People who run workstations and small servers need to change a U.2 solid-state drive from outside the computer, without tools and while it runs. Their machines have a free expansion slot but no drive bay. They need a slot card with a removable tray for one drive. Power and data both come through the slot.

The user screws a drive to the tray once, then swaps it by hand at the rear wall. Release must take a deliberate movement. A drive put in upside down must never reach the plug. The user must see from outside that the drive is working, and the computer's own activity lamp plugs on by a two-pin 2.54 mm connector. The drive's case must be earthed. Air in the computer reaches 50 °C, and only the computer's fans move it.

The maker builds computer add-in cards. Final assembly is by hand, without adjusting or matching parts.

| Item | Target or limit |
|---|---|
| Yearly volume | 20,000 |
| Slot | one, full height, PCIe 4.0 x4 |
| Height over board | 14.47 mm component side, 2.67 mm solder side |
| Length behind bracket's outer face | 175 mm at most |
| Mass without drive | 220 g at most |
| Computer's window, which the tray must pass | 89.90 x 12.06 mm, starting 10.16 mm below the screw tab and 0.35 mm above the component side |
| Drive | 69.85 x 100.45 mm, 7 to 9.5 mm thick; four M3 holes 14.0 and 90.6 mm from the plug end, 61.72 mm apart |
| Plug force | up to 60 N over the last 4 mm |
| Finger force to plug or unplug | 20 N at most |
| Tray shut | nothing past the bracket's outer face |
| Tray upside down | stops 20 mm or more short of home |
| Drive power | 25 W at 12 V, air rise 15 K at most |
| Life | 5,000 swaps |

**Design reasoning**

**Twelve millimetres for a 9.5 mm drive**

Height is the tightest requirement, so I start there. I measure X back from the bracket's outer face, Y up from the drive's centre line and Z from the board's solder side. The board is 1.57 thick, the computer's window runs from Z 1.92 to 13.98, and the card must end at Z 16.04.

The drive lies flat over the component side, hung from a pan whose floor is on the far side. A steel ledge on the board tops out at 2.57 and the pan's rails run on it at 2.6. The drive's underside is at 3.1 and its seat at 12.6. The 0.5 floor ends at 13.1, and stiffening ribs take it to 13.7. A roof over that runs from 14.7 to 15.7. A 0.8 floor would put the ribs at 14.0, outside the window. A 1.5 roof would reach 16.2, outside the slot.

The bracket normally holds the board by tabs on the component side. Here the tray passes 1 mm above that side, so I fold a long flange under the solder side instead.

**Sixty newtons with one finger**

The simplest layout is a bare drive pushed straight in. That asks 60 N of the thumb against a limit of 20, and leaves nothing to pull on. So the tray gets a lever in its front, which is also the handle.

The lever turns on a 2 mm pin. A round nose 7.4 mm above the pin hooks behind a fixed lip. A finger 48 mm below the pin needs 60 × 7.4 / 48 = 9.3 N, and I estimate 10 N with friction on a greased lip. Pushing the catch aside adds about 4 N as the lever latches. A 25 mm lever would need about 18 N before friction, too near the limit. The full lever also fills most of the opening and carries the air slots.

Opening the lever turns its heel against the front of the same lip and pushes the tray out until it stands 4.65 mm from home. Closing draws it in 4.35 mm and stops 0.3 short of the cage's stops, so the latch closes before anything bottoms. If the user pushes the tray in with the lever shut, the hook's back meets the lip 5.4 mm early.

The heel bites the lip by only 0.6 to 1.0 mm. A shoe on the front block therefore rests on a pad in the opposite cage wall, with 0.16 play after draft, while the lever works.

At 20 N on the lever, the section through three air slots sees 20 × 40 = 800 Nmm on about 10 mm³, or 80 MPa. Acetal yields near 65 MPa, so the lever is die-cast zinc, with two ribs along its back. The lip is a separate strike of hardened stainless. Two noses 1.4 wide with 0.8 radius press on it at about 750 MPa (line contact at 60 N), which would mark soft strip. The zinc noses will bed in instead.

A torsion spring throws the lever out until its heel meets the lip. The finger swings it on to 55 degrees, where the spring holds it on a stop. A sliding catch holds it shut with 1.5 mm of overlap and releases within 2 mm of thumb travel. The catch is acetal, which runs on the painted block without grease.

**Where the force goes**

The drive pushes the receptacle backwards, and the strike pulls the cage forwards. The receptacle's housing is sunk 0.6 into a slot in the board and bears on its rear edge, which spares the solder tails. On unplugging, its four soldered board locks hold it against the pull. The cage is held by six screws, so 60 N is 10 N each. The plug force closes inside the card and never loads the computer.

I consider moulded rails in place of the cage. They would need separate earth strips and a metal insert for the strike. A folded 1.0 steel channel does all three jobs and carries its own ledges, stops and guides. The lip leads the tray at the mouth and embossed guides lead it near the plug, 84 mm apart on a tray 71 mm wide, so a tilted tray doesn't wedge.

The computer's window sets two more sizes. With the bay's centre line 73 above the bracket's foot, the open heel would clear the window's upper edge by only 0.04, and 0.2 side play could lift it 0.16 past. So the line lies at 72. The pan's ribs pass 13.98 − 13.7 = 0.28 under the far edge, and a tray lifted against its earth springs could catch there. So two guides embossed in the roof, 5 to 20 behind the bracket's outer face, hang 0.2 over the ribs. With the 0.03 under the rails, they hold the lift at the wall to 0.2 + 0.23 × 5 / 103 = 0.21 as the ribs' front ends pass out.

A barb lanced from the lower rail is the key. Right way up it passes under the pad. Upside down it meets the lip with the tray still 76 mm out.

**Earth, air, light and signals**

Two stainless leaves welded under the roof press on the pan and earth it through the nickel-plated cage and its front screws to the galvanised bracket, whose contact faces stay unpainted.

There is no room for a fan. The board has a window of about 2,470 mm², the pan three of 20 x 20 and the roof three of 25 x 43. The roof openings also save 25 g. The lever's slots add a little air through the cut-away base of the front block.

The lamp sits at the board's front edge, and a light guide in the lever turns its light outward, so the tray has no wires. The board is four-layer FR4. Its window has a cut corner, so the lanes run almost straight from fingers to receptacle, with no active parts. The drive draws 25 / 12 = 2.1 A through a fuse and a MOSFET that raises the voltage slowly.

**Making 20,000 a year**

Bracket, cage, strike, leaves and pan come from progressive dies. That asks for one thickness per piece, reliefs at bend ends and shallow embossing. Threads in sheet sit in extruded collars; those on the cage's ledges also locate in the board. Lever and front block are die-cast with 1 degree of draft, then drilled, and the block tapped. Catch and light guide are moulded, and the springs are wound from wire. I buy the receptacle, the two-pin activity header, hinge pin, screws and brass solder nuts.

**Order of assembly**

1. Solder the electronics, receptacle and nuts to the board.
2. Screw the bracket on from the component side.
3. Plate the cage, weld the leaves into it, set it over the bracket screws' heads and screw it down.
4. Glue the light guide into the lever. Put the catch and its spring into the block.
5. Lay in the lever and its spring, press the pin through from the base, and screw the block to the pan. The pan's floor supports the pin's free end.
6. Slide the tray in, screw on the strike and grease its lip.

**Check against the brief**

| Target | Verdict |
|---|---|
| Height over board | met: 14.13 of 14.47 at the roof, 2.5 of 2.67 at the solder nuts |
| Length | met: 156.6 of 175 over the activity pins |
| Mass | met by estimate, about 200 g of 220, of which cage 81, pan 37, board 32, bracket 20 |
| Computer's window | upper edge met: at the limit of side play the heel clears the upper edge by 0.04 + 1 − 0.2 − 0.29 = 0.55, as it stands 0.29 higher with the lever half open; far edge not yet shown: with the tray lifted, the ribs' front ends clear it by 0.28 − 0.21 = 0.07, and their 45 degree ends lead them under it on the way in, but a folded height usually varies by about 0.1, so the die must size the roof guides after folding, their underside at most 12.39 over the board |
| Drive | met: 70.4 between rails for 69.85, 9.5 thick leaves 0.5 over the ledges |
| Plug travel | met: 4.35 each way, for the plug's 4 |
| Finger force | about 10 N greased, and 14 N as the lever latches; to be tested, also with a dry lip |
| Nothing past bracket when shut | met: the catch's ridge is 0.5 behind the face, with the tray latched 0.3 short of its stops |
| Upside down | met: 76 mm short, where 20 is asked |
| PCIe 4.0 x4 | to be tested |
| Swap while the computer runs | to be tested: the MOSFET softens the power-up, but slot, firmware and operating system must also support hot plug, which many don't; can the buyer name the computers that do? |
| No adjusting or matching | no step asks for it, but the tolerance chains behind the shoe's 0.16 and the stops' 0.3 are still to be worked out |
| Air rise at 25 W | to be tested: 15 K needs 25 / (1.09 × 1.005 × 15) = 1.5 l/s of 50 °C air past the drive, which a case without forced air won't give; will the buyer, before release, limit the card to computers whose fans give that at the slot? |
| 5,000 swaps | missed by the plug: U.2 connectors are usually rated for about 500 matings; wear of the zinc noses and the grease is to be tested. A receptacle rated for 5,000 must be found before release; if there is none, will the buyer accept a new card every 500 swaps? Either way, each drive's own plug keeps its rating of about 500 |

The model doesn't have the longer-lived receptacle yet: its own is still the usual U.2 one.

Two other weak spots remain. The four M2 screws in the cage's ledges have only 1.1 to 1.3 mm of thread, because they must end below the tray's track; their tightening torque must be set from stripping tests before release. And a 15 mm drive can't fit one slot.

design.py (build123d, millimetres) builds the pieces and their assembly, and ends with product, the parts list, where each made piece names the folder of its shop programs. Its other words: bodies: what moves as one, the first standing still; joins: how the copies of a body hold; joints: a tree, each at 0 in the pose drawn; after: joints that move first; holds_by: the pair that keeps a setting, or hand, or load; flexible: thin and springy; stops: copies that meet at the end of a range; followers: pushed along until they touch; springs: their two ends; order: each copy with the way it comes from, and how far; show: about six seconds of the product at work; stands: false if it is held, hung or bolted down; mounted: what a wall, door or bench holds; comes_out: pulls right out; hosted: borne by the machine named in part_of; pushed: stays until it is moved on; bends: pressed aside as the other moves; part_of: the larger machine; yearly: how many are made in a year; spec: the ratings, loads, sizes and flows of such a product; tools: tool points with their payload.

FILE: design.py
"""PCIe x4 card with a removable tray for one 2.5 inch U.2 drive.

Card axes: X behind the bracket's face, Y up from the bay's centre line, Z off the board's solder side."""

from math import cos, radians, sin, tan

from build123d import *


AXIS = 72  # the bay's centre line over the bracket's foot
DRAFT = 1

# Main board; thickness, tongue, key and tabs to PCIe CEM
BOARD_T, BOARD_X0, BOARD_X1, BOARD_TOP, BOARD_CHAMFER = 1.57, 1.9, 154.3, 44.3, 2
EDGE_Y = 15.16 - AXIS
BOARD_BOTTOM, TAB_BOTTOM = EDGE_Y + 12.75, EDGE_Y + 4.5
KEY_X, KEY_W, KEY_H = 59.05, 1.9, 8.4
TONGUE_X0, TONGUE_X1 = KEY_X - 12.15, KEY_X + 22.15
TAB_W, BLOCKER_W, BLOCKER_GAP = 15, 8, 3.65
BEVEL, BEVEL_H = 20, 1.1
WINDOW = [(29, 23), (83, 23), (86.5, 19.5), (86.5, 5.5), (54.3, -26.7), (27.7, -26.7), (26.2, -25.2), (26.2, 20.2)]
SLOT_X0, SLOT_X1, SLOT_Y, SLOT_L, EAR_L, EAR_W = 111.3, 126.5, 4.4, 43.6, 4.1, 2.4
HEADER = (146.6, 26.8)
M3_Y, M2_Y, M3_X0, M3_X1, M2_XS = 38.5, 34.8, 15, 125.5, (9.8, 72.5)
BRACKET_SCREWS = [(M3_X0, s * M3_Y) for s in (1, -1)]
REAR_SCREWS = [(M3_X1, s * M3_Y) for s in (1, -1)]
CAGE_SCREWS = [(x, s * M2_Y) for x in M2_XS for s in (1, -1)]
M3_CLEAR, M2_CLEAR, NUT_HOLE, COLLAR_HOLE = 3.2, 2.2, 4.2, 3.2
NUT_D, NUT_H, NUT_SHANK, NUT_SHANK_L = 5, 2.5, 4.1, 1.4

# Bracket; outline, foot and screw tab to PCIe CEM, full height
BRACKET_T = BRACKET_R = 0.86
FOOT_Y = -AXIS
TOP_Y = FOOT_Y + 120.02
NEAR_Z = -1.27
FAR_Z = NEAR_Z + 18.42
TOP_Z0, TOP_Z1, TOP_L = FAR_Z - 21.59, FAR_Z - 2.54, 11.43
NEAR_NECK, FAR_NECK = TOP_Y - 2.92, TOP_Y - 3.94
FOOT_STEP, FOOT_L, FOOT_R, KNEE_L, KNEE_ANGLE = 4.11, 7.27, 1.9, 5.07, 5
SCREW_SLOT_X, SCREW_SLOT_W = -5.08, 4.42
NOTCH_Z, NOTCH_W, NOTCH_L, NOTCH_ANGLE = 4.7, 3.05, 3.81, 30
OPENING_Z, OPENING_W, OPENING_L = 8.45, 12.06, 76.2
FLANGE_L, FLANGE_Y0, FLANGE_Y1, FLANGE_STEP_X = 20.4, -43.8, 40.7, 6.4
RELIEFS, RELIEF_Z = [(FLANGE_Y0 - 1.1, 2.2), (FLANGE_Y1 + 0.7, 1.4)], 1.5
COLLAR_H, PILOT_D, PILOTS = 1, 1.5, [(3.5, 20), (18.3, -20)]

# Drive seat to SFF-8201 (2.5 inch, 7 to 9.5 thick) and plug to SFF-8639
DRIVE_END, DRIVE_ROOM, PLUG_Y, PLUG_H = 117.4, 70.4, 4.8, 3.5
DRIVE_HOLES = [(DRIVE_END - x, s * 61.72 / 2) for x in (14, 90.6) for s in (1, -1)]
DRIVE_HOLE_D, DRIVE_SINK_D = 3.3, 4
DRIVE_SCREW_L, DRIVE_HEAD_D, DRIVE_HEAD_H = 3.5, 4.6, 0.9  # small countersunk heads, which stay below the pan's ribs

# Tray pan; it runs on the cage's ledges, inside the I/O window of PCIe CEM (Z 1.92 to 13.98)
PAN_T = PAN_R = 0.5
FLOOR_Z, RAIL_Z, PAN_X0, PAN_X1, PAN_CORNER = 12.6, 2.6, 4.8, 120.6, 1.5
RAIL_X0, RAIL_CHAMFER = 14, 1
PAN_Y = DRIVE_ROOM / 2 + PAN_T
VENT, VENT_R, VENT_XS = 20, 2, (35.5, 65.5, 95.5)
RIB_Y, RIB_W, RIB_H, RIB_X0, RIB_X1 = 19.9, 3.2, 0.6, 13, 119
RIB_HOLE, RIB_HOLE_D = (48, -RIB_Y), 2
BEAD_X, BEAD_Y, BEAD_L, BEAD_W, BEAD_H = 94, 13.5, 4.6, 1.2, 0.5
LEAD_ANGLE, LEAD_ROOT = 26, 0.7  # of the tongues that lead the tray in and out
NOSE, FLOOR_LEAD, FRONT_LEAD = (6.5, 9, 2.8), (2.6, 4, 0.5), (2.3, 3, 0.5)  # their length, width and taper
NOSE_Z, FRONT_LEAD_Z = RAIL_Z + NOSE[1] / 2, 8.7
BARB_X, BARB_Z, BARB_W, BARB_L = 78, 3.9, 6, 1.7  # the key: it passes beside the cage's pad, but upside down it meets the strike

# Cage, with two leaves behind its mouth that earth the tray and hold it on the ledges
CAGE_T, CAGE_R, CAGE_Y, CAGE_X0, ROOF_Z = 1, 0.6, 38, 1.1, 14.7
CAGE_X1 = PAN_X1 - CAGE_R
SIDE_PLAY, ROOF_PLAY, M2_COLLAR_H = 0.2, 0.3, 0.7
LEDGE_Y, HEAD_ROOM, HEAD_ROOM_Z = 32, 6, 4.4
LUG_X0, LUG_X1, LUG_EDGE, LUG_R, LUG_HOLE = 121.5, 129.5, 42.5, 2, 3.4
# A pad opposite the strike's lip leads the tray at the mouth, and guides near the plug; far apart, they can't wedge it
GUIDE_Y, GUIDE_Z, GUIDE_W, GUIDE_X0, GUIDE_X1 = PAN_Y + SIDE_PLAY, 8.5, 2, 90, 113
PAD_X, PAD_L, PAD_Y = 7, 3, GUIDE_Y + 0.15
RUNNER_W, RUNNER_H = 1, ROOF_Z - FLOOR_Z - PAN_T - ROOF_PLAY  # the guides in the roof
HOLD_X0, HOLD_X1, HOLD_PLAY = 5, 20, 0.2  # those at the mouth, over the pan's ribs, which keep a lifted tray inside the I/O window
HOLD_H = ROOF_Z - FLOOR_Z - PAN_T - RIB_H - HOLD_PLAY
MOUTH_X, MOUTH_Y = 7.4, 36.7
STOP_Y, STOP_W, STOP_Z = 30, 6, 11.5
ROOF_VENT, ROOF_VENT_SHIFT = (25, 43), 3.5
LEAF_T, LEAF_R, LEAF_W, LEAF_X, LEAF_Y = 0.2, 1, 4, 6, 24.5
LEAF_ROOT, LEAF_ARM, LEAF_TIP, LEAF_TIP_ANGLE = 6, 10, 2, 15
LEAF_DROP = ROOF_Z - FLOOR_Z - PAN_T - LEAF_T

# Strike, on whose greased lip the lever's fork works
STRIKE_T, STRIKE_R, STRIKE_X0, STRIKE_X1, STRIKE_Z, STRIKE_W = 1, 1.5, 4.9, 20, 8.8, 11
STRIKE_SCREWS = (10.5, 16.5)

# Lever, about its pivot
FACE_X, FACE_Z, FACE_W, FACE_T = 1.3, 7.7, 9.6, 1.5
PIVOT_X, PIVOT_Y, BORE_D, PIN_D, PIN_L, KNURL_D, PIN_HOLE = 7.3, 29.5, 2, 1.97, 10.5, 2.08, 2.1
FRONT = FACE_X - PIVOT_X
BACK = FRONT + FACE_T
LEVER_L, SHOULDER, HEEL, HEEL_W, HEEL_R, SWING = 52.4, 2.7, 5.9, 7.5, 1.2, 55
HEEL_TIP = 0.3  # the open heel's bevel lies level, inside the I/O window of PCIe CEM (10.16 under the screw tab)
GRILLE_Y, GRILLE_PITCH, GRILLE_GAP, GRILLE_L, GRILLE_W, GRILLE_N, GRILLE_BLIND = -26.4, 6, 2.2, 4.8, 1.25, 7, 0.5
GRILLE_SHORT = GRILLE_L - GRILLE_PITCH / 2
GRILLE_END = (GRILLE_N + 0.5) * GRILLE_PITCH / 2
EAR_ZS, EAR_W, EAR_R, EAR_FOOT, FORK_Y = (-2, 4), 1.5, 2.3, 5.9, 4.5
HOOK_R, HOOK_Y, HOOK_THROAT = 0.8, 7.4, (-0.6, 6)  # a round nose, which bears on the flat of the lip
HOOK_PLAY = 0.3  # behind the lip, with the tray on its stop
HOOK_X = STRIKE_X0 + STRIKE_T + HOOK_PLAY + HOOK_R - PIVOT_X
HOOK_TIP, HOOK_ROOT = (3, 7.4), (EAR_R, 0)  # the hook's back: the open stop, and it halts a shut tray short of the plug
EJECT = round(PIVOT_X - STRIKE_X0 + BACK * cos(radians(SWING)) + HEEL * sin(radians(SWING)), 2)  # of the tray, by the open lever's heel
TOE_L, TOE_W, TOE_ROOT, TOE_RAMP, EDGE_RIB = 1.7, 5, 1.6, 35, (1.3, 3)
OVERTRAVEL = 0.5  # of the toe past the latched place, until it meets the front block

# Light guide in the lever, over the board's lamp
LIGHT_Y, LIGHT_Z = PIVOT_Y + GRILLE_Y - GRILLE_END, FACE_Z + GRILLE_GAP
PIPE_W, PIPE_T, PIPE_Z, MIRROR, PIPE_PLAY = 2.4, 2.2, 3, 1.6, 0.2
LAMP = (FACE_X + FACE_T + PIPE_T - MIRROR / 2, LIGHT_Y)

# Front block
WALL, BLOCK_Z, BASE_Z, BLOCK_X1, BLOCK_Y, SILL_Z = 1.5, RAIL_Z + 0.3, 4, 16.5, 34.8, 5.5
DUCT_X, DUCT_Y = 11.5, 22.5  # the base is cut away, so that the grille's air reaches the drive's free face
SHOE_Y, SHOE_L, SHOE_LEAD = PAD_Y - SIDE_PLAY / 2, 3.4, 2.5  # rests on the cage's pad while the lever works
BOSS_D, BOSS_CORE, PIN_BOSS_Z, BUTTRESS = 4.4, 4, 4.9, 3.2
BLOCK_SCREWS = [(13.6, 27.8), *[(BLOCK_X1 - BOSS_D / 2, s * 13) for s in (1, -1)]]  # the first ties the lever's stop to the pan

# Torsion spring on the pin
WIRE, COIL_R, COIL_PITCH, COIL_TURNS, COIL_Z = 0.55, 1.8, 0.57, 6, 6.9
FRONT_LEG, REAR_LEG = 35, 12  # degrees from straight down
COIL_ANGLE = 360 * COIL_TURNS + 180 - FRONT_LEG - REAR_LEG
COIL_H = COIL_PITCH * COIL_ANGLE / 360
LEG_LENGTHS = [(reach - (COIL_R + WIRE / 2) * cos(radians(a))) / sin(radians(a))
               for reach, a in ((-BACK, FRONT_LEG), (BUTTRESS + 0.1, REAR_LEG))]

# Sliding catch
CATCH_Y0, CATCH_Y1, CATCH_TRAVEL, SLIP, SLIDE = -33, -23.1, 2, 0.1, 0.15
RIDGE_Y, RIDGE = -30.9, (0.5, 1.6, 7)
NECK_Y, NECK_W, ARM_Y = -28.5, 2.5, -25
SLIDER_X, SLIDER_T, SLIDER_Y0, SLIDER_Y1 = PIVOT_X + WALL + SLIDE, 2.2, -31.1, -6  # long, so that the thumb can't cock it
SPRING_D, SPRING_WIRE, SPRING_X, SPRING_Z, SPIGOT_D, SPIGOT_L = 3.2, 0.3, 13.1, 10.8, 2.3, 2.5
SPRING_L = ARM_Y + BLOCK_Y - WALL

# Receptacle, SFF-8639
SOCKET_L, SOCKET_TOP, SOCKET_SUNK, SOCKET_ROWS, TAIL_PITCH = 42.8, 11.2, 0.6, (128.9, 132.6), 0.8
LOCK_Y, LOCK_XS, LOCK_D, LOCK_HOLE, LOCK_L = 24.5, (119.3, 128.3), 1.3, 1.4, 1.4  # board locks, soldered in plated holes
LOCKS = [(x, PLUG_Y + s * LOCK_Y) for x in LOCK_XS for s in (1, -1)]

LOW = (Align.CENTER, Align.CENTER, Align.MIN)
UPRIGHT, FLIP = Rot(-90, 0, 0), Rot(180, 0, 0)


def turned(point, angle):
    return tuple(Vector(point).rotate(Axis.Z, angle))[:2]


def area(x0, x1, y0, y1, mode=Mode.ADD):
    """A rectangle of the open sketch, by its sides."""
    with Locations(((x0 + x1) / 2, (y0 + y1) / 2)):
        Rectangle(abs(x1 - x0), abs(y1 - y0), mode=mode)


def strip(points, t, r):
    """The section of a bent sheet, from the corners of its middle line."""
    with BuildSketch() as section:
        with BuildLine():
            FilletPolyline(*points, radius=r + t / 2)
        for face in trace(line_width=t, mode=Mode.PRIVATE).faces():
            add(face if face.normal_at().Z > 0 else -face)
    return section.sketch


def drafted(sketch, plane, height, angle=DRAFT):
    """A sketch raised from plane, its sides leaning inward."""
    with BuildPart() as body:
        extrude(plane * sketch, height, dir=plane.z_dir)
        draft(body.faces().filter_by(lambda f: abs(f.normal_at().dot(plane.z_dir)) < 0.01), plane, angle)
    return body.part


def emboss(plane, length, width, height, t):
    """Raises a rib with 45 degree walls from the face of the open part that lies in plane."""
    with BuildSketch() as foot:
        RectangleRounded(length + 2 * height, width + 2 * height, width / 4 + height)
    rib = drafted(foot.sketch, plane, height, 45)
    add(rib)
    add(Pos(plane.z_dir * -t) * rib, mode=Mode.SUBTRACT)


def board_outline():
    with BuildSketch() as board:
        area(BOARD_X0, BOARD_X1, BOARD_BOTTOM, BOARD_TOP)
        area(BOARD_X0, BOARD_X0 + TAB_W, TAB_BOTTOM, BOARD_BOTTOM)
        chamfer(board.vertices().group_by(Axis.X)[-1] + board.vertices().group_by(Axis.Y)[0], BOARD_CHAMFER)
        blocker = TONGUE_X0 - BLOCKER_GAP
        area(blocker - BLOCKER_W, blocker, TAB_BOTTOM, BOARD_BOTTOM)
        chamfer(board.vertices().group_by(Axis.Y)[0].sort_by(Axis.X)[-2:], 1)
        area(TONGUE_X0, TONGUE_X1, EDGE_Y, BOARD_BOTTOM)
        with Locations((KEY_X, EDGE_Y)):
            SlotOverall(2 * KEY_H, KEY_W, rotation=90, mode=Mode.SUBTRACT)
        chamfer(board.vertices().group_by(Axis.Y)[0], 0.5)
        roots = board.vertices().filter_by_position(Axis.Y, BOARD_BOTTOM - 0.1, BOARD_BOTTOM + 0.1).sort_by(Axis.X)
        fillet(roots[2:4], BLOCKER_GAP / 2 - 0.05)
        fillet([roots[0], roots[1], roots[4]], 0.5)
        with BuildSketch(mode=Mode.SUBTRACT) as cuts:
            Polygon(*WINDOW[::-1], align=None)
            area(SLOT_X0, SLOT_X1, SLOT_Y - SLOT_L / 2, SLOT_Y + SLOT_L / 2)
            for s in (1, -1):
                area(SLOT_X1, SLOT_X1 + EAR_L, SLOT_Y + s * SLOT_L / 2, SLOT_Y + s * (SLOT_L / 2 - EAR_W))
            fillet(cuts.vertices(), 0.5)
    return board.sketch


def make_main_board():
    with BuildPart() as board:
        extrude(board_outline(), BOARD_T, dir=(0, 0, 1))
        for places, d in ((BRACKET_SCREWS, M3_CLEAR), (REAR_SCREWS, NUT_HOLE), (CAGE_SCREWS, COLLAR_HOLE), (LOCKS, LOCK_HOLE)):
            with Locations(*places):
                Hole(d / 2)
        with BuildSketch(Plane.YZ.offset(TONGUE_X0)):
            for z, s in ((0, 1), (BOARD_T, -1)):
                Polygon(*[(EDGE_Y, z), (EDGE_Y + BEVEL_H, z), (EDGE_Y, z + s * BEVEL_H * tan(radians(BEVEL)))][::s], align=None)
        extrude(amount=TONGUE_X1 - TONGUE_X0, mode=Mode.SUBTRACT)
    return board.part


def bracket_face():
    """The bracket's outline in Y and Z, run on past the bend of the screw tab."""
    with BuildSketch() as face:
        knee, end = FOOT_Y + FOOT_L, TOP_Y + TOP_L + BRACKET_T
        Polygon((FOOT_Y, NEAR_Z + FOOT_STEP), (knee, NEAR_Z + FOOT_STEP), (knee + FOOT_STEP, NEAR_Z),
                (NEAR_NECK - NEAR_Z + TOP_Z0, NEAR_Z), (NEAR_NECK, TOP_Z0), (end, TOP_Z0),
                (end, TOP_Z1), (FAR_NECK, TOP_Z1), (FAR_NECK - FAR_Z + TOP_Z1, FAR_Z),
                (knee + FOOT_STEP, FAR_Z), (knee, FAR_Z - FOOT_STEP), (FOOT_Y, FAR_Z - FOOT_STEP), align=None)
        fillet(face.vertices().group_by(Axis.X)[0], FOOT_R)
        area(FLANGE_Y0, FLANGE_Y1, TOP_Z0, BRACKET_R, Mode.SUBTRACT)
        for y, w in RELIEFS:
            with Locations((y, TOP_Z0)):
                SlotOverall(2 * (RELIEF_Z - TOP_Z0), w, rotation=90, mode=Mode.SUBTRACT)
        with Locations((0, OPENING_Z)):
            RectangleRounded(OPENING_L, OPENING_W, 0.3, mode=Mode.SUBTRACT)
    return face.sketch


def bracket_tab():
    """The screw tab's outline in X and Z."""
    with BuildSketch() as tab:
        area(-TOP_L, BRACKET_T, TOP_Z0, TOP_Z1)
        fillet(tab.vertices().group_by(Axis.X)[0], 1.27)
        with Locations((SCREW_SLOT_X, TOP_Z0)):
            SlotCenterToCenter(2 * (NEAR_Z - TOP_Z0), SCREW_SLOT_W, rotation=90, mode=Mode.SUBTRACT)
        with Locations((NOTCH_L / 2 - TOP_L, NOTCH_Z)):
            Trapezoid(NOTCH_W + 2 * NOTCH_L * tan(radians(NOTCH_ANGLE)), NOTCH_L, 90 - NOTCH_ANGLE, rotation=-90, mode=Mode.SUBTRACT)
    return tab.sketch


def bracket_flange():
    """The flange's outline in X and Y."""
    with BuildSketch() as flange:
        area(0, FLANGE_L, FLANGE_Y0, FLANGE_Y1)
        area(FLANGE_STEP_X, FLANGE_L, FLANGE_Y1, BOARD_TOP)
        fillet(flange.vertices().filter_by_position(Axis.X, 1, FLANGE_L + 1), 0.8)
        for places, d in ((CAGE_SCREWS[:2], M2_CLEAR), (PILOTS, PILOT_D)):
            with Locations(*places):
                Circle(d / 2, mode=Mode.SUBTRACT)
    return flange.sketch


def make_bracket():
    t, mid = BRACKET_T, BRACKET_T / 2
    with BuildPart() as flange:
        with BuildSketch(Plane.XZ):
            add(strip([(mid, BRACKET_R + 0.1), (mid, -mid), (FLANGE_L, -mid)], t, BRACKET_R))
        extrude(amount=AXIS, both=True)
        extrude(bracket_flange(), 5, both=True, mode=Mode.INTERSECT)
        with Locations(*[(x, y, -t - COLLAR_H) for x, y in BRACKET_SCREWS]):
            Cylinder((3 + t) / 2, COLLAR_H, align=LOW)
        fillet(flange.edges().filter_by(GeomType.CIRCLE).filter_by(lambda e: abs(e.radius - (3 + t) / 2) < 0.01).group_by(Axis.Z)[-1], 0.4)
        with Locations(*BRACKET_SCREWS):
            Hole(3 / 2)
    with BuildPart() as bracket:
        with BuildSketch():
            toe = (mid - KNEE_L * sin(radians(KNEE_ANGLE)), FOOT_Y)
            add(strip([toe, (mid, FOOT_Y + KNEE_L), (mid, TOP_Y + mid), (-TOP_L, TOP_Y + mid)], t, BRACKET_R))
        extrude(amount=FAR_Z, both=True)
        extrude(Plane.YZ * bracket_face(), 2 * TOP_L, both=True, mode=Mode.INTERSECT)
        with BuildSketch(Plane.XZ.offset(-TOP_Y)):
            area(-TOP_L, -BRACKET_R, TOP_Z0, TOP_Z1)
            add(bracket_tab(), mode=Mode.SUBTRACT)
        extrude(amount=-t, mode=Mode.SUBTRACT)
        add(flange.part)
    return bracket.part

def make_cage():
    t, mid = CAGE_T, CAGE_T / 2
    y, low, high, top = CAGE_Y + mid, BOARD_T + mid, ROOF_Z + mid, ROOF_Z + t
    with BuildPart() as cage:
        with BuildSketch(Plane.YZ.offset(CAGE_X0)):
            add(strip([(-LEDGE_Y, low), (-y, low), (-y, high), (y, high), (y, low), (LEDGE_Y, low)], t, CAGE_R))
        extrude(amount=CAGE_X1 - CAGE_X0)
        with BuildSketch(Plane.XY.offset(BOARD_T)) as lugs:
            for s in (1, -1):
                area(CAGE_X1, LUG_X1, s * LEDGE_Y, s * (CAGE_Y - CAGE_R))
                area(LUG_X0, LUG_X1, s * LEDGE_Y, s * LUG_EDGE)
            fillet(lugs.vertices().group_by(Axis.X)[-1], LUG_R)
        extrude(amount=t)
        with BuildSketch():  # the mouth is cut back for the strike
            area(0, MOUTH_X, MOUTH_Y, LUG_EDGE)
        extrude(amount=top, mode=Mode.SUBTRACT)
        with BuildSketch():  # the ledges' front ends, and room for the bracket's screws
            area(0, MOUTH_X, -LUG_EDGE, LUG_EDGE)
            with Locations(*BRACKET_SCREWS):
                Rectangle(HEAD_ROOM, HEAD_ROOM)
        extrude(amount=HEAD_ROOM_Z, mode=Mode.SUBTRACT)
        with Locations(*[Pos(x, CAGE_Y - M2_COLLAR_H, STRIKE_Z) * UPRIGHT for x in STRIKE_SCREWS],
                       *[Pos(*p, BOARD_T - M2_COLLAR_H) for p in CAGE_SCREWS]):  # tapped collars; the ledges' locate in the board
            Cylinder((2 + t) / 2, M2_COLLAR_H, align=LOW)
            Cylinder(2 / 2, M2_COLLAR_H + t, align=LOW, mode=Mode.SUBTRACT)
        with BuildSketch(Plane.XZ.offset(STOP_Y), Plane.XZ.offset(-STOP_Y)):  # stops for the tray
            add(strip([(CAGE_X1 - t, high), (PAN_X1 + mid, high), (PAN_X1 + mid, STOP_Z)], t, CAGE_R))
        extrude(amount=STOP_W / 2, both=True)
        emboss(Plane((PAD_X, -CAGE_Y, GUIDE_Z), (1, 0, 0), (0, 1, 0)), PAD_L, GUIDE_W, CAGE_Y - PAD_Y, t)
        x, length = (GUIDE_X0 + GUIDE_X1) / 2, GUIDE_X1 - GUIDE_X0
        for s in (1, -1):
            emboss(Plane((x, s * CAGE_Y, GUIDE_Z), (1, 0, 0), (0, -s, 0)), length, GUIDE_W, CAGE_Y - GUIDE_Y, t)
            emboss(Plane((x, s * LEAF_Y, ROOF_Z), (1, 0, 0), (0, 0, -1)), length, RUNNER_W, RUNNER_H, t)
            emboss(Plane(((HOLD_X0 + HOLD_X1) / 2, s * RIB_Y, ROOF_Z), (1, 0, 0), (0, 0, -1)), HOLD_X1 - HOLD_X0, RUNNER_W, HOLD_H, t)
        with BuildSketch():
            with Locations(*[(x + ROOF_VENT_SHIFT, 0) for x in VENT_XS]):
                RectangleRounded(*ROOF_VENT, VENT_R)
        extrude(amount=top, mode=Mode.SUBTRACT)
        with BuildSketch():
            with Locations(*REAR_SCREWS):
                Circle(LUG_HOLE / 2)
        extrude(amount=BOARD_T + t, mode=Mode.SUBTRACT)
    return cage.part


def make_strike():
    mid = STRIKE_T / 2
    y = CAGE_Y + CAGE_T + mid
    with BuildPart() as strike:
        with BuildSketch():
            add(strip([(STRIKE_X1, y), (STRIKE_X0 + mid, y), (STRIKE_X0 + mid, GUIDE_Y)], STRIKE_T, STRIKE_R))
        extrude(amount=STRIKE_W / 2, both=True)
        with Locations(*[Pos(x, y, 0) * UPRIGHT for x in STRIKE_SCREWS]):
            Cylinder(M2_CLEAR / 2, STRIKE_T, mode=Mode.SUBTRACT)
    return strike.part

def make_ground_spring():
    crest = LEAF_ROOT + LEAF_ARM
    tip = Vector(crest, -LEAF_DROP) + Vector(turned((LEAF_TIP, 0), LEAF_TIP_ANGLE))
    with BuildPart() as leaf:
        with BuildSketch(Plane.XZ):
            with Locations((0, -LEAF_T / 2)):
                add(strip([(0, 0), (LEAF_ROOT, 0), (crest, -LEAF_DROP), tip], LEAF_T, LEAF_R))
        extrude(amount=LEAF_W / 2, both=True)
    return leaf.part


def tongue(length, width, taper):
    """The outline of a lead-in of the pan, along X from the line on which it is bent."""
    with BuildSketch() as outline:
        side = [(-2 * LEAD_ROOT, width / 2), (LEAD_ROOT / 2, width / 2), (length, width / 2 - taper)]
        Polygon(*[(x, -y) for x, y in side], *side[::-1], align=None)
        fillet(outline.vertices().group_by(Axis.X)[-1], PAN_R)
    return outline.sketch


def lead_in(length, width, taper):
    """That tongue, bent toward Z."""
    outline = tongue(length, width, taper)
    with BuildPart() as lead:
        with BuildSketch(Plane.XZ):
            add(strip([(-2 * LEAD_ROOT, 0), (0, 0), turned((length + 1, 0), LEAD_ANGLE)], PAN_T, PAN_R))
        extrude(amount=width, both=True)
        extrude(Rot(0, -LEAD_ANGLE, 0) * outline, 1, both=True, mode=Mode.INTERSECT)
    return lead.part


def make_tray_pan():
    t, mid = PAN_T, PAN_T / 2
    y, high, top, flat = PAN_Y - mid, FLOOR_Z + mid, FLOOR_Z + t, PAN_Y - t - PAN_R
    nose, floor_lead, front_lead = lead_in(*NOSE), lead_in(*FLOOR_LEAD), lead_in(*FRONT_LEAD)
    with BuildPart() as pan:
        with BuildSketch(Plane.YZ.offset(RAIL_X0)):
            add(strip([(-y, RAIL_Z), (-y, high), (y, high), (y, RAIL_Z)], t, PAN_R))
        extrude(amount=PAN_X1 - RAIL_X0)
        chamfer(pan.edges().filter_by(Axis.Y).group_by(Axis.Z)[0].group_by(Axis.X)[0], RAIL_CHAMFER)
        with BuildSketch(Plane.XY.offset(FLOOR_Z)) as apron:
            area(PAN_X0, RAIL_X0, -flat, flat)
            fillet(apron.vertices().group_by(Axis.X)[0], PAN_CORNER)
        extrude(amount=t)
        add(Plane((RAIL_X0 - LEAD_ROOT, y, FRONT_LEAD_Z), (-1, 0, 0), (0, -1, 0)) * front_lead)  # leads the rail out under the lip
        with BuildSketch(Plane.YZ.offset(BARB_X)):  # the key is lanced out of the lower rail
            area(-PAN_Y, t - PAN_Y, BARB_Z, BARB_Z + BARB_L)
        extrude(amount=BARB_W / 2, both=True, mode=Mode.SUBTRACT)
        with BuildSketch(Plane.YZ.offset(BARB_X)):
            add(strip([(-y, RAIL_Z), (-y, BARB_Z), (-y - BARB_L, BARB_Z)], t, 0.05))
        extrude(amount=BARB_W / 2, both=True)
        for s in (1, -1):
            add(Plane((PAN_X1 + LEAD_ROOT, s * y, NOSE_Z), (1, 0, 0), (0, -s, 0)) * nose)
            add(Plane((PAN_X1 + LEAD_ROOT, s * LEAF_Y, high), (1, 0, 0), (0, 0, -1)) * floor_lead)
            emboss(Plane(((RIB_X0 + RIB_X1) / 2, s * RIB_Y, top), (1, 0, 0)), RIB_X1 - RIB_X0, RIB_W, RIB_H, t)
            emboss(Plane((BEAD_X, s * BEAD_Y, top), (0, 1, 0)), BEAD_L, BEAD_W, BEAD_H, t)
        with BuildSketch():
            with Locations(*[(x, 0) for x in VENT_XS]):
                RectangleRounded(VENT, VENT, VENT_R)
            for places, d in (([RIB_HOLE], RIB_HOLE_D), ([(PIVOT_X, PIVOT_Y)], PIN_HOLE), (BLOCK_SCREWS, M2_CLEAR)):
                with Locations(*places):
                    Circle(d / 2)
        extrude(amount=ROOF_Z, mode=Mode.SUBTRACT)
        with Locations(*[(x, y, top) for x, y in DRIVE_HOLES]):
            CounterSinkHole(DRIVE_HOLE_D / 2, DRIVE_SINK_D / 2, t, 90)
    return pan.part


def make_front_block(drilled=True):
    x0, x1, rear = PIVOT_X, BLOCK_X1, BLOCK_X1 - WALL
    pivot = Vector(PIVOT_X, PIVOT_Y)
    root, tip = (pivot + Vector(turned(p, -SWING)) for p in (HOOK_ROOT, HOOK_TIP))
    on_stop = lambda x: (x, root.Y + (x - root.X) * (tip.Y - root.Y) / (tip.X - root.X))
    knee, end = on_stop(x0 + BUTTRESS), on_stop(rear - WALL)
    boss_x, boss_y = BLOCK_SCREWS[0]
    shoe = [(x0, -SHOE_Y), (x0 + SHOE_L, -SHOE_Y), (x0 + SHOE_L + SHOE_LEAD, -BLOCK_Y), (x0, -BLOCK_Y)]
    with BuildPart() as block:
        with BuildSketch(Plane.XY.offset(BASE_Z)) as base:
            area(x0, x1, -BLOCK_Y, BLOCK_Y)
            area(DUCT_X, x1, -DUCT_Y, DUCT_Y, Mode.SUBTRACT)
            for _, y in BLOCK_SCREWS[1:]:
                area(DUCT_X, x1, y - BOSS_D / 2, y + BOSS_D / 2)
            fillet(base.vertices().group_by(Axis.X)[1], 0.8)
            Polygon(*shoe, align=None)
            with Locations(pivot):
                Circle(EAR_R)
        extrude(amount=BLOCK_Z - BASE_Z)
        with BuildSketch(mode=Mode.PRIVATE) as walls:
            area(x0, x1, -BLOCK_Y, WALL - BLOCK_Y)
            Polygon(*shoe, align=None)
            area(x0, x0 + WALL, -BLOCK_Y, NECK_Y - CATCH_TRAVEL)
            area(x0, x0 + WALL, NECK_Y + NECK_W, SLIDER_Y1 + 2 * WALL)
            area(rear, x1, -BLOCK_Y, -DUCT_Y)
            Polygon((knee[0], DUCT_Y), (knee[0] + WALL, DUCT_Y), (knee[0] + WALL, boss_y - 0.5),
                    (boss_x + BOSS_D / 2, boss_y - 0.5), (boss_x + BOSS_D / 2, end[1]), end, knee, align=None)
            fillet(walls.vertices(), 0.4)
            with Locations(*BLOCK_SCREWS):
                Circle(BOSS_D / 2)
        add([drafted(wall, Plane.XY.offset(BASE_Z), FLOOR_Z - BASE_Z) for wall in walls.faces()])
        with BuildSketch(Plane.XY.offset(BASE_Z)):  # cradle for the catch's spring, on whose front the slider bears
            area(SLIDER_X + SLIDER_T + SLIDE, rear + 0.5, 1 - BLOCK_Y, ARM_Y - CATCH_TRAVEL - 0.5)
        extrude(amount=SPRING_Z - SPRING_D / 2 - SLIP - BASE_Z, taper=DRAFT)
        with BuildSketch(Plane.XY.offset(BASE_Z)):  # a low sill stiffens the base along the duct
            area(x0 + SLIP, DUCT_X - SLIP, SLIDER_Y1 + 0.5, DUCT_Y + 2)
        extrude(amount=SILL_Z - BASE_Z, taper=DRAFT)
        with Locations((PIVOT_X, PIVOT_Y, BASE_Z)):
            Cone(EAR_R, EAR_R - SLIP, PIN_BOSS_Z - BASE_Z, align=LOW)
        with Locations(*[(x, y, BLOCK_Z) for x, y in BLOCK_SCREWS]):
            Cone(1.25, 1.1, BOSS_CORE, align=LOW, mode=Mode.SUBTRACT)
        if drilled:
            for places, d in (([pivot], BORE_D), (BLOCK_SCREWS, 2)):
                with Locations(*places):
                    Hole(d / 2)
    return block.part


def grille():
    """Middle (Y, Z) and length of the lever's open slots, and of the blind ones at both ends."""
    row = lambda n, z: [(GRILLE_Y + (k - (n - 1) / 2) * GRILLE_PITCH, z, GRILLE_L) for k in range(n)]
    first, *middle, last = row(GRILLE_N + 1, 0)
    ends = [(GRILLE_Y + s * GRILLE_END, z, GRILLE_SHORT) for s in (1, -1) for z in (-GRILLE_GAP, GRILLE_GAP)]
    return row(GRILLE_N, GRILLE_GAP) + row(GRILLE_N, -GRILLE_GAP) + middle + ends[3:], [first, last] + ends[:3]


def make_lever(drilled=True):
    parting, face = Plane.YZ.offset(BACK), Plane.YZ.offset(FRONT)
    on_nose = lambda angle: Vector(HOOK_X, HOOK_Y) + Vector(turned((HOOK_R, 0), angle))
    with BuildPart() as ears:
        with BuildSketch(parting):
            with Locations(*[(0, z) for z in EAR_ZS]):
                Rectangle(18, EAR_W)
        extrude(amount=HOOK_TIP[0] - BACK, taper=DRAFT)
        with BuildSketch():
            with BuildLine():
                Polyline(on_nose(215), HOOK_THROAT, (HOOK_THROAT[0] - 0.4, FORK_Y), (BACK, FORK_Y), (BACK, -EAR_FOOT),
                         turned((0, SLIP - EAR_R), 25), HOOK_ROOT, HOOK_TIP, on_nose(75))
                ThreePointArc(on_nose(75), on_nose(180), on_nose(215))
            make_face()
            Circle(EAR_R - SLIP)
        extrude(amount=FACE_W, both=True, mode=Mode.INTERSECT)
    with BuildPart() as lever:
        with BuildSketch(mode=Mode.PRIVATE) as plate:
            area(-LEVER_L, SHOULDER, -FACE_W / 2, FACE_W / 2)
            area(SHOULDER, HEEL, -HEEL_W / 2, HEEL_W / 2)
        add(drafted(plate.sketch, parting.reverse(), FACE_T))
        with BuildSketch():  # the heel's bevel
            bevel = FACE_T - HEEL_TIP
            Polygon((FRONT, HEEL - bevel * tan(radians(SWING))), (FRONT + bevel, HEEL), (FRONT, HEEL), align=None)
        extrude(amount=HEEL_W, both=True, mode=Mode.SUBTRACT)
        front = lever.faces().sort_by(Axis.X)[0].edges()
        fillet(front.sort_by(Axis.Y)[-1], HEEL_R)
        fillet(lever.edges().filter_by(Axis.Y).group_by(Axis.X)[0].group_by(SortBy.LENGTH)[-1], 0.6)
        with BuildSketch(parting):  # the one on the board's side ends at the light guide
            for s, end in ((1, EDGE_RIB[0] - LEVER_L), (-1, LIGHT_Y - PIVOT_Y + PIPE_W / 2 + 1)):
                area(end, -EAR_R - 0.5, s * FACE_W / 2, s * (FACE_W / 2 - EDGE_RIB[0]))
        extrude(amount=EDGE_RIB[1], taper=2 * DRAFT)
        back = lever.faces().filter_by(Axis.X).sort_by(SortBy.AREA).filter_by_position(Axis.X, BACK - SLIP, BACK + SLIP)[-1]
        fillet(back.edges().filter_by(lambda e: abs(e.center().Z) < FACE_W / 2 - SLIP and SLIP - LEVER_L < e.center().Y < 0), 0.4)
        add(ears.part)
        with BuildSketch():  # the toe, whose ramp pushes the catch aside
            nose, land = -LEVER_L - TOE_L, BACK + 0.5
            Polygon((BACK, nose), (land, nose), (-OVERTRAVEL, nose + (-OVERTRAVEL - land) * tan(radians(TOE_RAMP))),
                    (-OVERTRAVEL, TOE_ROOT - LEVER_L - SLIP), (BACK, TOE_ROOT - LEVER_L), align=None)
        toe = extrude(amount=TOE_W / 2, both=True, mode=Mode.PRIVATE)
        with BuildSketch(parting):
            area(nose - 1, 1 + TOE_ROOT - LEVER_L, -TOE_W / 2, TOE_W / 2)
        add(toe & extrude(amount=-BACK, taper=DRAFT, mode=Mode.PRIVATE))
        for slots, depth in zip(grille(), (FACE_T, GRILLE_BLIND)):
            with BuildSketch(face):
                for y, z, length in slots:
                    with Locations((y, z)):
                        RectangleRounded(length, GRILLE_W, 0.25)
            extrude(amount=depth, taper=2 * DRAFT, mode=Mode.SUBTRACT)
        if drilled:
            Hole(BORE_D / 2)
    return lever.part


def make_light_guide():
    """Its leg takes the lamp's light, and a mirror at 45 degrees turns that out through the nose."""
    with BuildPart() as guide:
        with BuildSketch():
            area(-PIPE_W / 2, PIPE_W / 2, PIPE_Z - LIGHT_Z, MIRROR / 2)
        extrude(amount=PIPE_T, taper=DRAFT)
        chamfer(guide.edges().filter_by(Axis.X).group_by(Axis.Z)[-1].sort_by(Axis.Y)[-1], MIRROR)
        with BuildSketch():
            RectangleRounded(GRILLE_SHORT - PIPE_PLAY, GRILLE_W - PIPE_PLAY, 0.25)
        extrude(amount=-FACE_T, taper=DRAFT / 2)
    return guide.part


REAR_TIP = (*turned((COIL_R, -LEG_LENGTHS[1]), REAR_LEG), 0)
FRONT_TIP = (*turned((-COIL_R, -LEG_LENGTHS[0]), -FRONT_LEG), COIL_H)


def make_lever_spring():
    with BuildPart() as spring:
        coil = Edge.make_helix(COIL_PITCH, COIL_H, COIL_R).rotate(Axis.Z, REAR_LEG)
        for path in (Edge.make_line(REAR_TIP, coil @ 0), coil, Edge.make_line(coil @ 1, FRONT_TIP)):
            with BuildSketch(Plane(path @ 0, z_dir=path % 0)):
                Circle(WIRE / 2)
            sweep(path=path, is_frenet=True)
    return spring.part


def make_catch():
    """Drafted both ways from the spring's axis, which lies at Z 0."""
    middle = FACE_Z - SPRING_Z
    with BuildPart() as catch:
        with BuildSketch(mode=Mode.PRIVATE) as profile:
            area(FACE_X, FACE_X + FACE_T - 0.05, CATCH_Y0, CATCH_Y1)
            Polygon((FACE_X + 1, NECK_Y), (SLIDER_X + 1, NECK_Y), (SLIDER_X + 1, NECK_Y + NECK_W), (PIVOT_X - 0.5, NECK_Y + NECK_W),
                    (FACE_X + 1, NECK_Y + WALL), align=None)
            area(SLIDER_X, SLIDER_X + SLIDER_T, SLIDER_Y0, SLIDER_Y1)
            area(SLIDER_X, BLOCK_X1 - WALL - SLIDE, ARM_Y, ARM_Y + WALL)
            fillet(profile.vertices(), 0.3)
        with BuildSketch(mode=Mode.PRIVATE) as ridge:  # for the thumb
            with Locations((FACE_X, RIDGE_Y)):
                RectangleRounded(2 * RIDGE[0], RIDGE[1], 0.3)
        for sketch, width in ((profile.sketch, FACE_W), (ridge.sketch, RIDGE[2])):
            add(drafted(sketch, Plane.XY, width / 2 + middle, DRAFT / 2))
            add(mirror(drafted(sketch, Plane.XY, width / 2 - middle, DRAFT / 2), Plane.XY, Mode.PRIVATE))
        with BuildSketch(Plane.XY.offset(BASE_Z + SLIP - SPRING_Z)):  # passes over the block's base
            area(PIVOT_X - 1, BLOCK_X1, -BLOCK_Y, 0)
        extrude(amount=-FACE_W, mode=Mode.SUBTRACT)
        with Locations(Pos(SPRING_X, ARM_Y - SPIGOT_L, 0) * UPRIGHT):
            Cylinder(SPIGOT_D / 2, SPIGOT_L + WALL / 2, align=LOW)
    return catch.part


def make_catch_spring():
    with BuildPart() as spring:
        Cylinder(SPRING_D / 2, SPRING_L, align=LOW)
        Hole(SPRING_D / 2 - SPRING_WIRE)
    return spring.part


def make_receptacle():
    plug_z, face = FLOOR_Z - PLUG_H, Plane.YZ.offset(DRIVE_END + SLIP)
    with BuildPart() as socket:
        with BuildSketch(face):
            area(PLUG_Y - SOCKET_L / 2, PLUG_Y + SOCKET_L / 2, BOARD_T, SOCKET_TOP)
            area(SLOT_Y - SLOT_L / 2 + 1, SLOT_Y + SLOT_L / 2 - 0.2, BOARD_T - SOCKET_SUNK, BOARD_T)  # bears on the slot's rear edge
        extrude(amount=SLOT_X1 - DRIVE_END - SLIP)
        with BuildSketch(face):
            with Locations((PLUG_Y, plug_z)):
                Rectangle(37, 4.2)
                Rectangle(34.5, 1.4, mode=Mode.SUBTRACT)
        extrude(amount=-5.2)
        with BuildSketch(face):
            with Locations(*[(PLUG_Y + s * 19.9, plug_z) for s in (1, -1)]):
                Rectangle(2.8, 3.2)
        extrude(amount=-7.2)
        chamfer(socket.edges().group_by(Axis.X)[0], 1)
        with BuildSketch(Plane.XY.offset(BOARD_T)):
            area(SLOT_X1, SOCKET_ROWS[0] + 1.5, PLUG_Y - 17, PLUG_Y + 17)
        extrude(amount=plug_z - BOARD_T)
        with BuildSketch(Plane.XY.offset(BOARD_T)):  # a foot at each end stands on the board
            for s in (1, -1):
                area(DRIVE_END + SLIP, SLOT_X1, PLUG_Y + s * SOCKET_L / 2, PLUG_Y + s * LOCK_Y)
                area(DRIVE_END + SLIP, LOCK_XS[1] + 2, PLUG_Y + s * (LOCK_Y - 2), PLUG_Y + s * (LOCK_Y + 2))
        extrude(amount=5)
        with BuildSketch(Plane.XY.offset(BOARD_T)):
            with Locations(*LOCKS):
                Circle(LOCK_D / 2)
        extrude(amount=-LOCK_L)
        with BuildSketch(Plane.XY.offset(BOARD_T)):  # the rear row of solder tails only
            with Locations((SOCKET_ROWS[1] - 1, PLUG_Y)):
                with GridLocations(0, TAIL_PITCH, 1, 40):
                    Rectangle(3, 0.35)
        extrude(amount=0.2)
    return socket.part

def make_screw(d, length, head_d, head_h, countersunk=False):
    """A thin-headed screw with a cross recess; its length is taken under the head."""
    with BuildPart() as screw:
        Cylinder(head_d / 2, head_h, align=LOW)
        if countersunk:
            chamfer(screw.edges().sort_by(Axis.Z)[0], (head_d - d) / 2)
        else:
            fillet(screw.edges().sort_by(Axis.Z)[-1], head_h / 3)
        with Locations((0, 0, -length)):
            Cylinder(d / 2, length, align=LOW)
        chamfer(screw.edges().sort_by(Axis.Z)[0], d / 12)
        with BuildSketch(Plane.XY.offset(head_h)):
            Rectangle(0.75 * d, 0.2 * d)
            Rectangle(0.2 * d, 0.75 * d)
        extrude(amount=-0.8 * head_h, mode=Mode.SUBTRACT)
    return screw.part


def make_nut():
    with BuildPart() as nut:
        Cylinder(NUT_D / 2, NUT_H, align=LOW)
        chamfer(nut.edges().sort_by(Axis.Z)[-1], 0.2)
        with Locations((0, 0, -NUT_SHANK_L)):
            Cylinder(NUT_SHANK / 2, NUT_SHANK_L, align=LOW)
        Hole(3 / 2)
    return nut.part


def make_pin():
    with BuildPart() as pin:
        Cylinder(PIN_D / 2, PIN_L, align=LOW)
        Cylinder(KNURL_D / 2, PIN_BOSS_Z - BLOCK_Z, align=LOW)  # a straight knurl, plain over its crests
        chamfer(pin.edges().filter_by(GeomType.CIRCLE).sort_by(Axis.Z)[0], 0.2)
        chamfer(pin.edges().filter_by(GeomType.CIRCLE).sort_by(Axis.Z)[-1], 0.2)
    return pin.part


SCREWS = {"Bracket screw": (3, 4, 5, 0.8), "Rear screw": (3, 5, 5, 0.8), "Cage screw": (2, 3, 3, 0.6), "Block screw": (2, 5, 3, 0.5),
          "Ledge screw": (2, 2, 4, 0.5)}  # it ends well under the tray's track, and its head covers the collar's hole
CARD = Pos(0, 0, AXIS) * Plane.YZ.location


def at(x, y, z):
    """A point of the card in the product's frame."""
    return [z, x, y + AXIS]


if __name__ == "__main__":
    screw = {name: make_screw(*sizes) for name, sizes in SCREWS.items()}
    drive_screw = make_screw(3, DRIVE_SCREW_L - DRIVE_HEAD_H, DRIVE_HEAD_D, DRIVE_HEAD_H, countersunk=True)
    nut, leaf = make_nut(), make_ground_spring()
    assembly = Compound(children=[
        CARD * make_main_board(),  # Main board-1
        CARD * make_receptacle(),  # Receptacle-1
        CARD * make_bracket(),  # Bracket-1
        CARD * make_cage(),  # Cage-1
        CARD * Pos(0, 0, STRIKE_Z) * make_strike(),  # Strike-1
        *[CARD * Pos(LEAF_X, s * LEAF_Y, ROOF_Z) * leaf for s in (1, -1)],  # Ground spring
        *[CARD * Pos(*p) * FLIP * nut for p in REAR_SCREWS],  # Board nut
        *[CARD * Pos(*p, BOARD_T) * screw["Bracket screw"] for p in BRACKET_SCREWS],  # Bracket screw
        *[CARD * Pos(*p, BOARD_T + CAGE_T) * screw["Rear screw"] for p in REAR_SCREWS],  # Rear screw
        *[CARD * Pos(*p) * FLIP * screw["Ledge screw"] for p in CAGE_SCREWS[2:]],  # Ledge screw
        *[CARD * Pos(*p, -BRACKET_T) * FLIP * screw["Cage screw"] for p in CAGE_SCREWS[:2]],  # Cage screw
        *[CARD * Pos(x, CAGE_Y + CAGE_T + STRIKE_T, STRIKE_Z) * UPRIGHT * screw["Cage screw"] for x in STRIKE_SCREWS],  # Cage screw
        CARD * make_tray_pan(),  # Tray pan-1
        CARD * make_front_block(),  # Front block-1
        *[CARD * Pos(*p, FLOOR_Z + PAN_T) * screw["Block screw"] for p in BLOCK_SCREWS],  # Block screw
        *[CARD * Pos(*p, FLOOR_Z) * drive_screw for p in DRIVE_HOLES],  # Drive screw
        CARD * Pos(PIVOT_X, PIVOT_Y, BLOCK_Z) * make_pin(),  # Hinge pin-1
        CARD * Pos(PIVOT_X, PIVOT_Y, FACE_Z) * make_lever(),  # Lever-1
        CARD * Pos(FACE_X + FACE_T, LIGHT_Y, LIGHT_Z) * Plane.YZ.location * make_light_guide(),  # Light guide-1
        CARD * Pos(PIVOT_X, PIVOT_Y, COIL_Z) * make_lever_spring(),  # Lever spring-1
        CARD * Pos(0, 0, SPRING_Z) * make_catch(),  # Catch-1
        CARD * Pos(SPRING_X, WALL - BLOCK_Y, SPRING_Z) * UPRIGHT * make_catch_spring(),  # Catch spring-1
    ])

OUT, IN, FORWARD, UP = [-1, 0, 0], [1, 0, 0], [0, -1, 0], [0, 0, 1]
copies = lambda name, n: [f"{name}-{k + 1}" for k in range(n)]
leg_tip = lambda x, y, z: at(PIVOT_X + x, PIVOT_Y + y, COIL_Z + z)
thread = lambda d, z0, z1, male=True: [{"male": male, "d": d, "pitch": {2: 0.4, 3: 0.5}[d], "from": [0, 0, z0], "to": [0, 0, z1]}]
tapped = lambda d, places, z0, z1: [{"male": False, "d": d, "pitch": {2: 0.4, 3: 0.5}[d], "from": [*p, z0], "to": [*p, z1]} for p in places]

product = {
    "name": "PCIe slot removable tray for one U.2 SSD",
    "yearly": 20000,
    "pieces": {
        "Main board": {"folder": "main_board", "material": "FR4", "finish": "#28282a plastic"},
        "Bracket": {"folder": "bracket", "material": "galvanised steel DX51D", "finish": "#363636 paint"},
        "Cage": {"folder": "cage", "material": "steel DC01", "finish": "#2c2c2e black nickel",
                 "threads": tapped(2, CAGE_SCREWS, BOARD_T - M2_COLLAR_H, BOARD_T + CAGE_T)},
        "Strike": {"folder": "strike", "material": "stainless steel 420", "finish": "stainless steel"},
        "Ground spring": {"folder": "ground_spring", "material": "stainless spring steel 301", "finish": "stainless steel", "flexible": True},
        "Tray pan": {"folder": "tray_pan", "material": "stainless steel 304", "finish": "stainless steel"},
        "Front block": {"folder": "front_block", "material": "zinc", "finish": "#363636 paint"},
        "Lever": {"folder": "lever", "material": "zinc", "finish": "#363636 paint"},
        "Lever spring": {"folder": "lever_spring", "material": "spring steel", "finish": "steel"},
        "Catch": {"folder": "catch", "material": "acetal (POM)", "finish": "#363636 plastic"},
        "Catch spring": {"folder": "catch_spring", "material": "spring steel", "finish": "steel"},
        "Light guide": {"folder": "light_guide", "material": "PC", "finish": "#58e020 plastic"},
        "Receptacle": {"bought": "SFF-8639 U.2 receptacle, 68 contacts, right angle, surface mount with four through-hole board locks",
                       "material": "LCP", "finish": "black plastic", "grams": 6},
        "Hinge pin": {"bought": f"hinge pin {BORE_D} d8 x {PIN_L}, knurled at one end", "material": "steel", "finish": "nickel"},
        "Board nut": {"bought": "solder nut M3 for circuit boards, 5 x 2.5", "material": "brass", "finish": "brass",
                      "threads": thread(3, NUT_H, -NUT_SHANK_L, False)},
        **{name: {"bought": f"thin-head cross screw M{d}x{length} with locking patch", "material": "steel", "threads": thread(d, 0, -length),
                  "finish": "blackened steel" if name in ("Cage screw", "Ledge screw") else "nickel"} for name, (d, length, *_) in SCREWS.items()},
        # They come in a bag, and go into the computer's drive
        "Drive screw": {"bought": f"small-head countersunk cross screw M3x{DRIVE_SCREW_L}, head {DRIVE_HEAD_D}", "material": "steel",
                        "finish": "nickel", "threads": thread(3, 0, DRIVE_HEAD_H - DRIVE_SCREW_L), "hosted": True},
    },
    "bodies": {
        "card": [],
        "tray": ["Tray pan-1", "Front block-1", "Hinge pin-1", "Lever spring-1", "Catch spring-1",
                 *copies("Block screw", 3), *copies("Drive screw", 4)],
        "lever": ["Lever-1", "Light guide-1"],
        "catch": ["Catch-1"],
    },
    "joins": [["Receptacle-1", "Main board-1", "solder"], ["Hinge pin-1", "Front block-1", "press"], ["Light guide-1", "Lever-1", "glue"],
              *[[nut, "Main board-1", "solder"] for nut in copies("Board nut", 2)],
              *[[leaf, "Cage-1", "weld"] for leaf in copies("Ground spring", 2)]],  # spot welds
    "joints": [
        {"name": "tray", "type": "slide", "on": "card", "moves": "tray", "at": at(FACE_X, 0, FACE_Z), "axis": FORWARD, "range": [0, 130],
         "comes_out": True, "after": {"catch": CATCH_TRAVEL, "lever": SWING}},
        {"name": "lever", "type": "hinge", "on": "tray", "moves": "lever", "at": at(PIVOT_X, PIVOT_Y, FACE_Z), "axis": OUT, "range": [0, SWING],
         "after": {"catch": CATCH_TRAVEL}, "holds_by": ["Catch-1", "Lever-1"]},  # it also goes half a degree past shut, as it latches
        {"name": "catch", "type": "slide", "on": "tray", "moves": "catch", "at": at(SLIDER_X, NECK_Y, FACE_Z), "axis": [0, 0, -1],
         "range": [0, CATCH_TRAVEL]},
    ],
    "followers": [{"joint": "tray", "between": ["Lever-1", "Strike-1"], "pushed": True},
                  {"joint": "catch", "between": ["Catch-1", "Lever-1"], "toward": -1}],
    "stops": [{"joint": "tray", "at": 0, "between": ["Tray pan-1", "Cage-1"]},
              {"joint": "lever", "at": SWING, "between": ["Lever-1", "Front block-1"]},
              *[{"joint": "catch", "at": end, "between": ["Catch-1", "Front block-1"]} for end in (0, CATCH_TRAVEL)]],
    "bends": [[leaf, "Tray pan-1"] for leaf in copies("Ground spring", 2)],
    "springs": [{"copy": "Lever spring-1", "from": ["tray", leg_tip(*REAR_TIP)], "to": ["lever", leg_tip(*FRONT_TIP)]},
                {"copy": "Catch spring-1", "from": ["tray", at(SPRING_X, WALL - BLOCK_Y, SPRING_Z)], "to": ["catch", at(SPRING_X, ARM_Y, SPRING_Z)]}],
    "order": [
        {"put": ["Main board-1"]},
        {"put": ["Receptacle-1"], "from": IN, "travel": 15},
        {"put": copies("Board nut", 2), "from": OUT, "travel": 8},
        {"put": ["Bracket-1"], "from": OUT, "travel": 30},
        {"put": copies("Bracket screw", 2), "from": IN, "travel": 20},
        {"group": "cage", "steps": [{"put": ["Cage-1"]}, {"put": copies("Ground spring", 2), "from": OUT, "travel": 20}]},
        {"put": ["@cage"], "from": IN, "travel": 25},
        {"put": copies("Cage screw", 2) + copies("Ledge screw", 2), "from": OUT, "travel": 10},
        {"put": copies("Rear screw", 2), "from": IN, "travel": 20},
        {"group": "lever", "steps": [{"put": ["Lever-1"]}, {"put": ["Light guide-1"], "from": [0, 1, 0], "travel": 10},
                                     {"put": ["Lever spring-1"], "from": [0, 1, 0], "travel": 15}]},
        {"group": "catch", "steps": [{"put": ["Catch-1"]}, {"put": ["Catch spring-1"], "from": [0, 0, -1], "travel": 10}]},
        {"group": "tray", "steps": [
            {"put": ["Front block-1"]},
            {"put": ["@catch"], "from": IN, "travel": 15},
            {"put": ["@lever"], "from": IN, "travel": 15},
            {"put": ["Hinge pin-1"], "from": OUT, "travel": 15},
            {"put": ["Tray pan-1"], "from": IN, "travel": 15},
            {"put": copies("Block screw", 3) + copies("Drive screw", 4), "from": IN, "travel": 10}]},
        {"put": ["@tray"], "from": FORWARD, "travel": 140},
        {"put": ["Strike-1"], "from": UP, "travel": 15},
        {"put": copies("Cage screw", 4)[2:], "from": UP, "travel": 10},
    ],
    "show": [{"light": True, "seconds": 0.6}, {"move": {"catch": CATCH_TRAVEL}, "seconds": 0.4}, {"move": {"lever": SWING}, "seconds": 1},
             {"move": {"tray": 100, "catch": 0}, "seconds": 1.3}, {"move": {"tray": EJECT}, "seconds": 1.3},
             {"move": {"lever": 0}, "seconds": 1.3}],
    "stands": False, "mounted": ["Bracket-1"], "part_of": "computer",
    "spec": {
        "mates": [["Main board-1", "PCIe card"], ["Bracket-1", "PCIe bracket"], ["Tray pan-1", "drive 2.5 bay"]],
        "swap": {"pull": FORWARD, "grip": "Lever-1", "release": "catch", "tools": False},
        "air": {"in": [0, 1, 0], "watts": 25, "rise": 15},
        "volts": 12, "watts": 25, "grams": 200, "size": [21.6, 168, 121.1],  # over the header's pins
        "work": [{"drive": "lever", "by": "finger", "out": "tray", "travel": 4, "newtons": 60}],
        "loads": [{"joint": "lever", "newtons": 20}],
    },
}
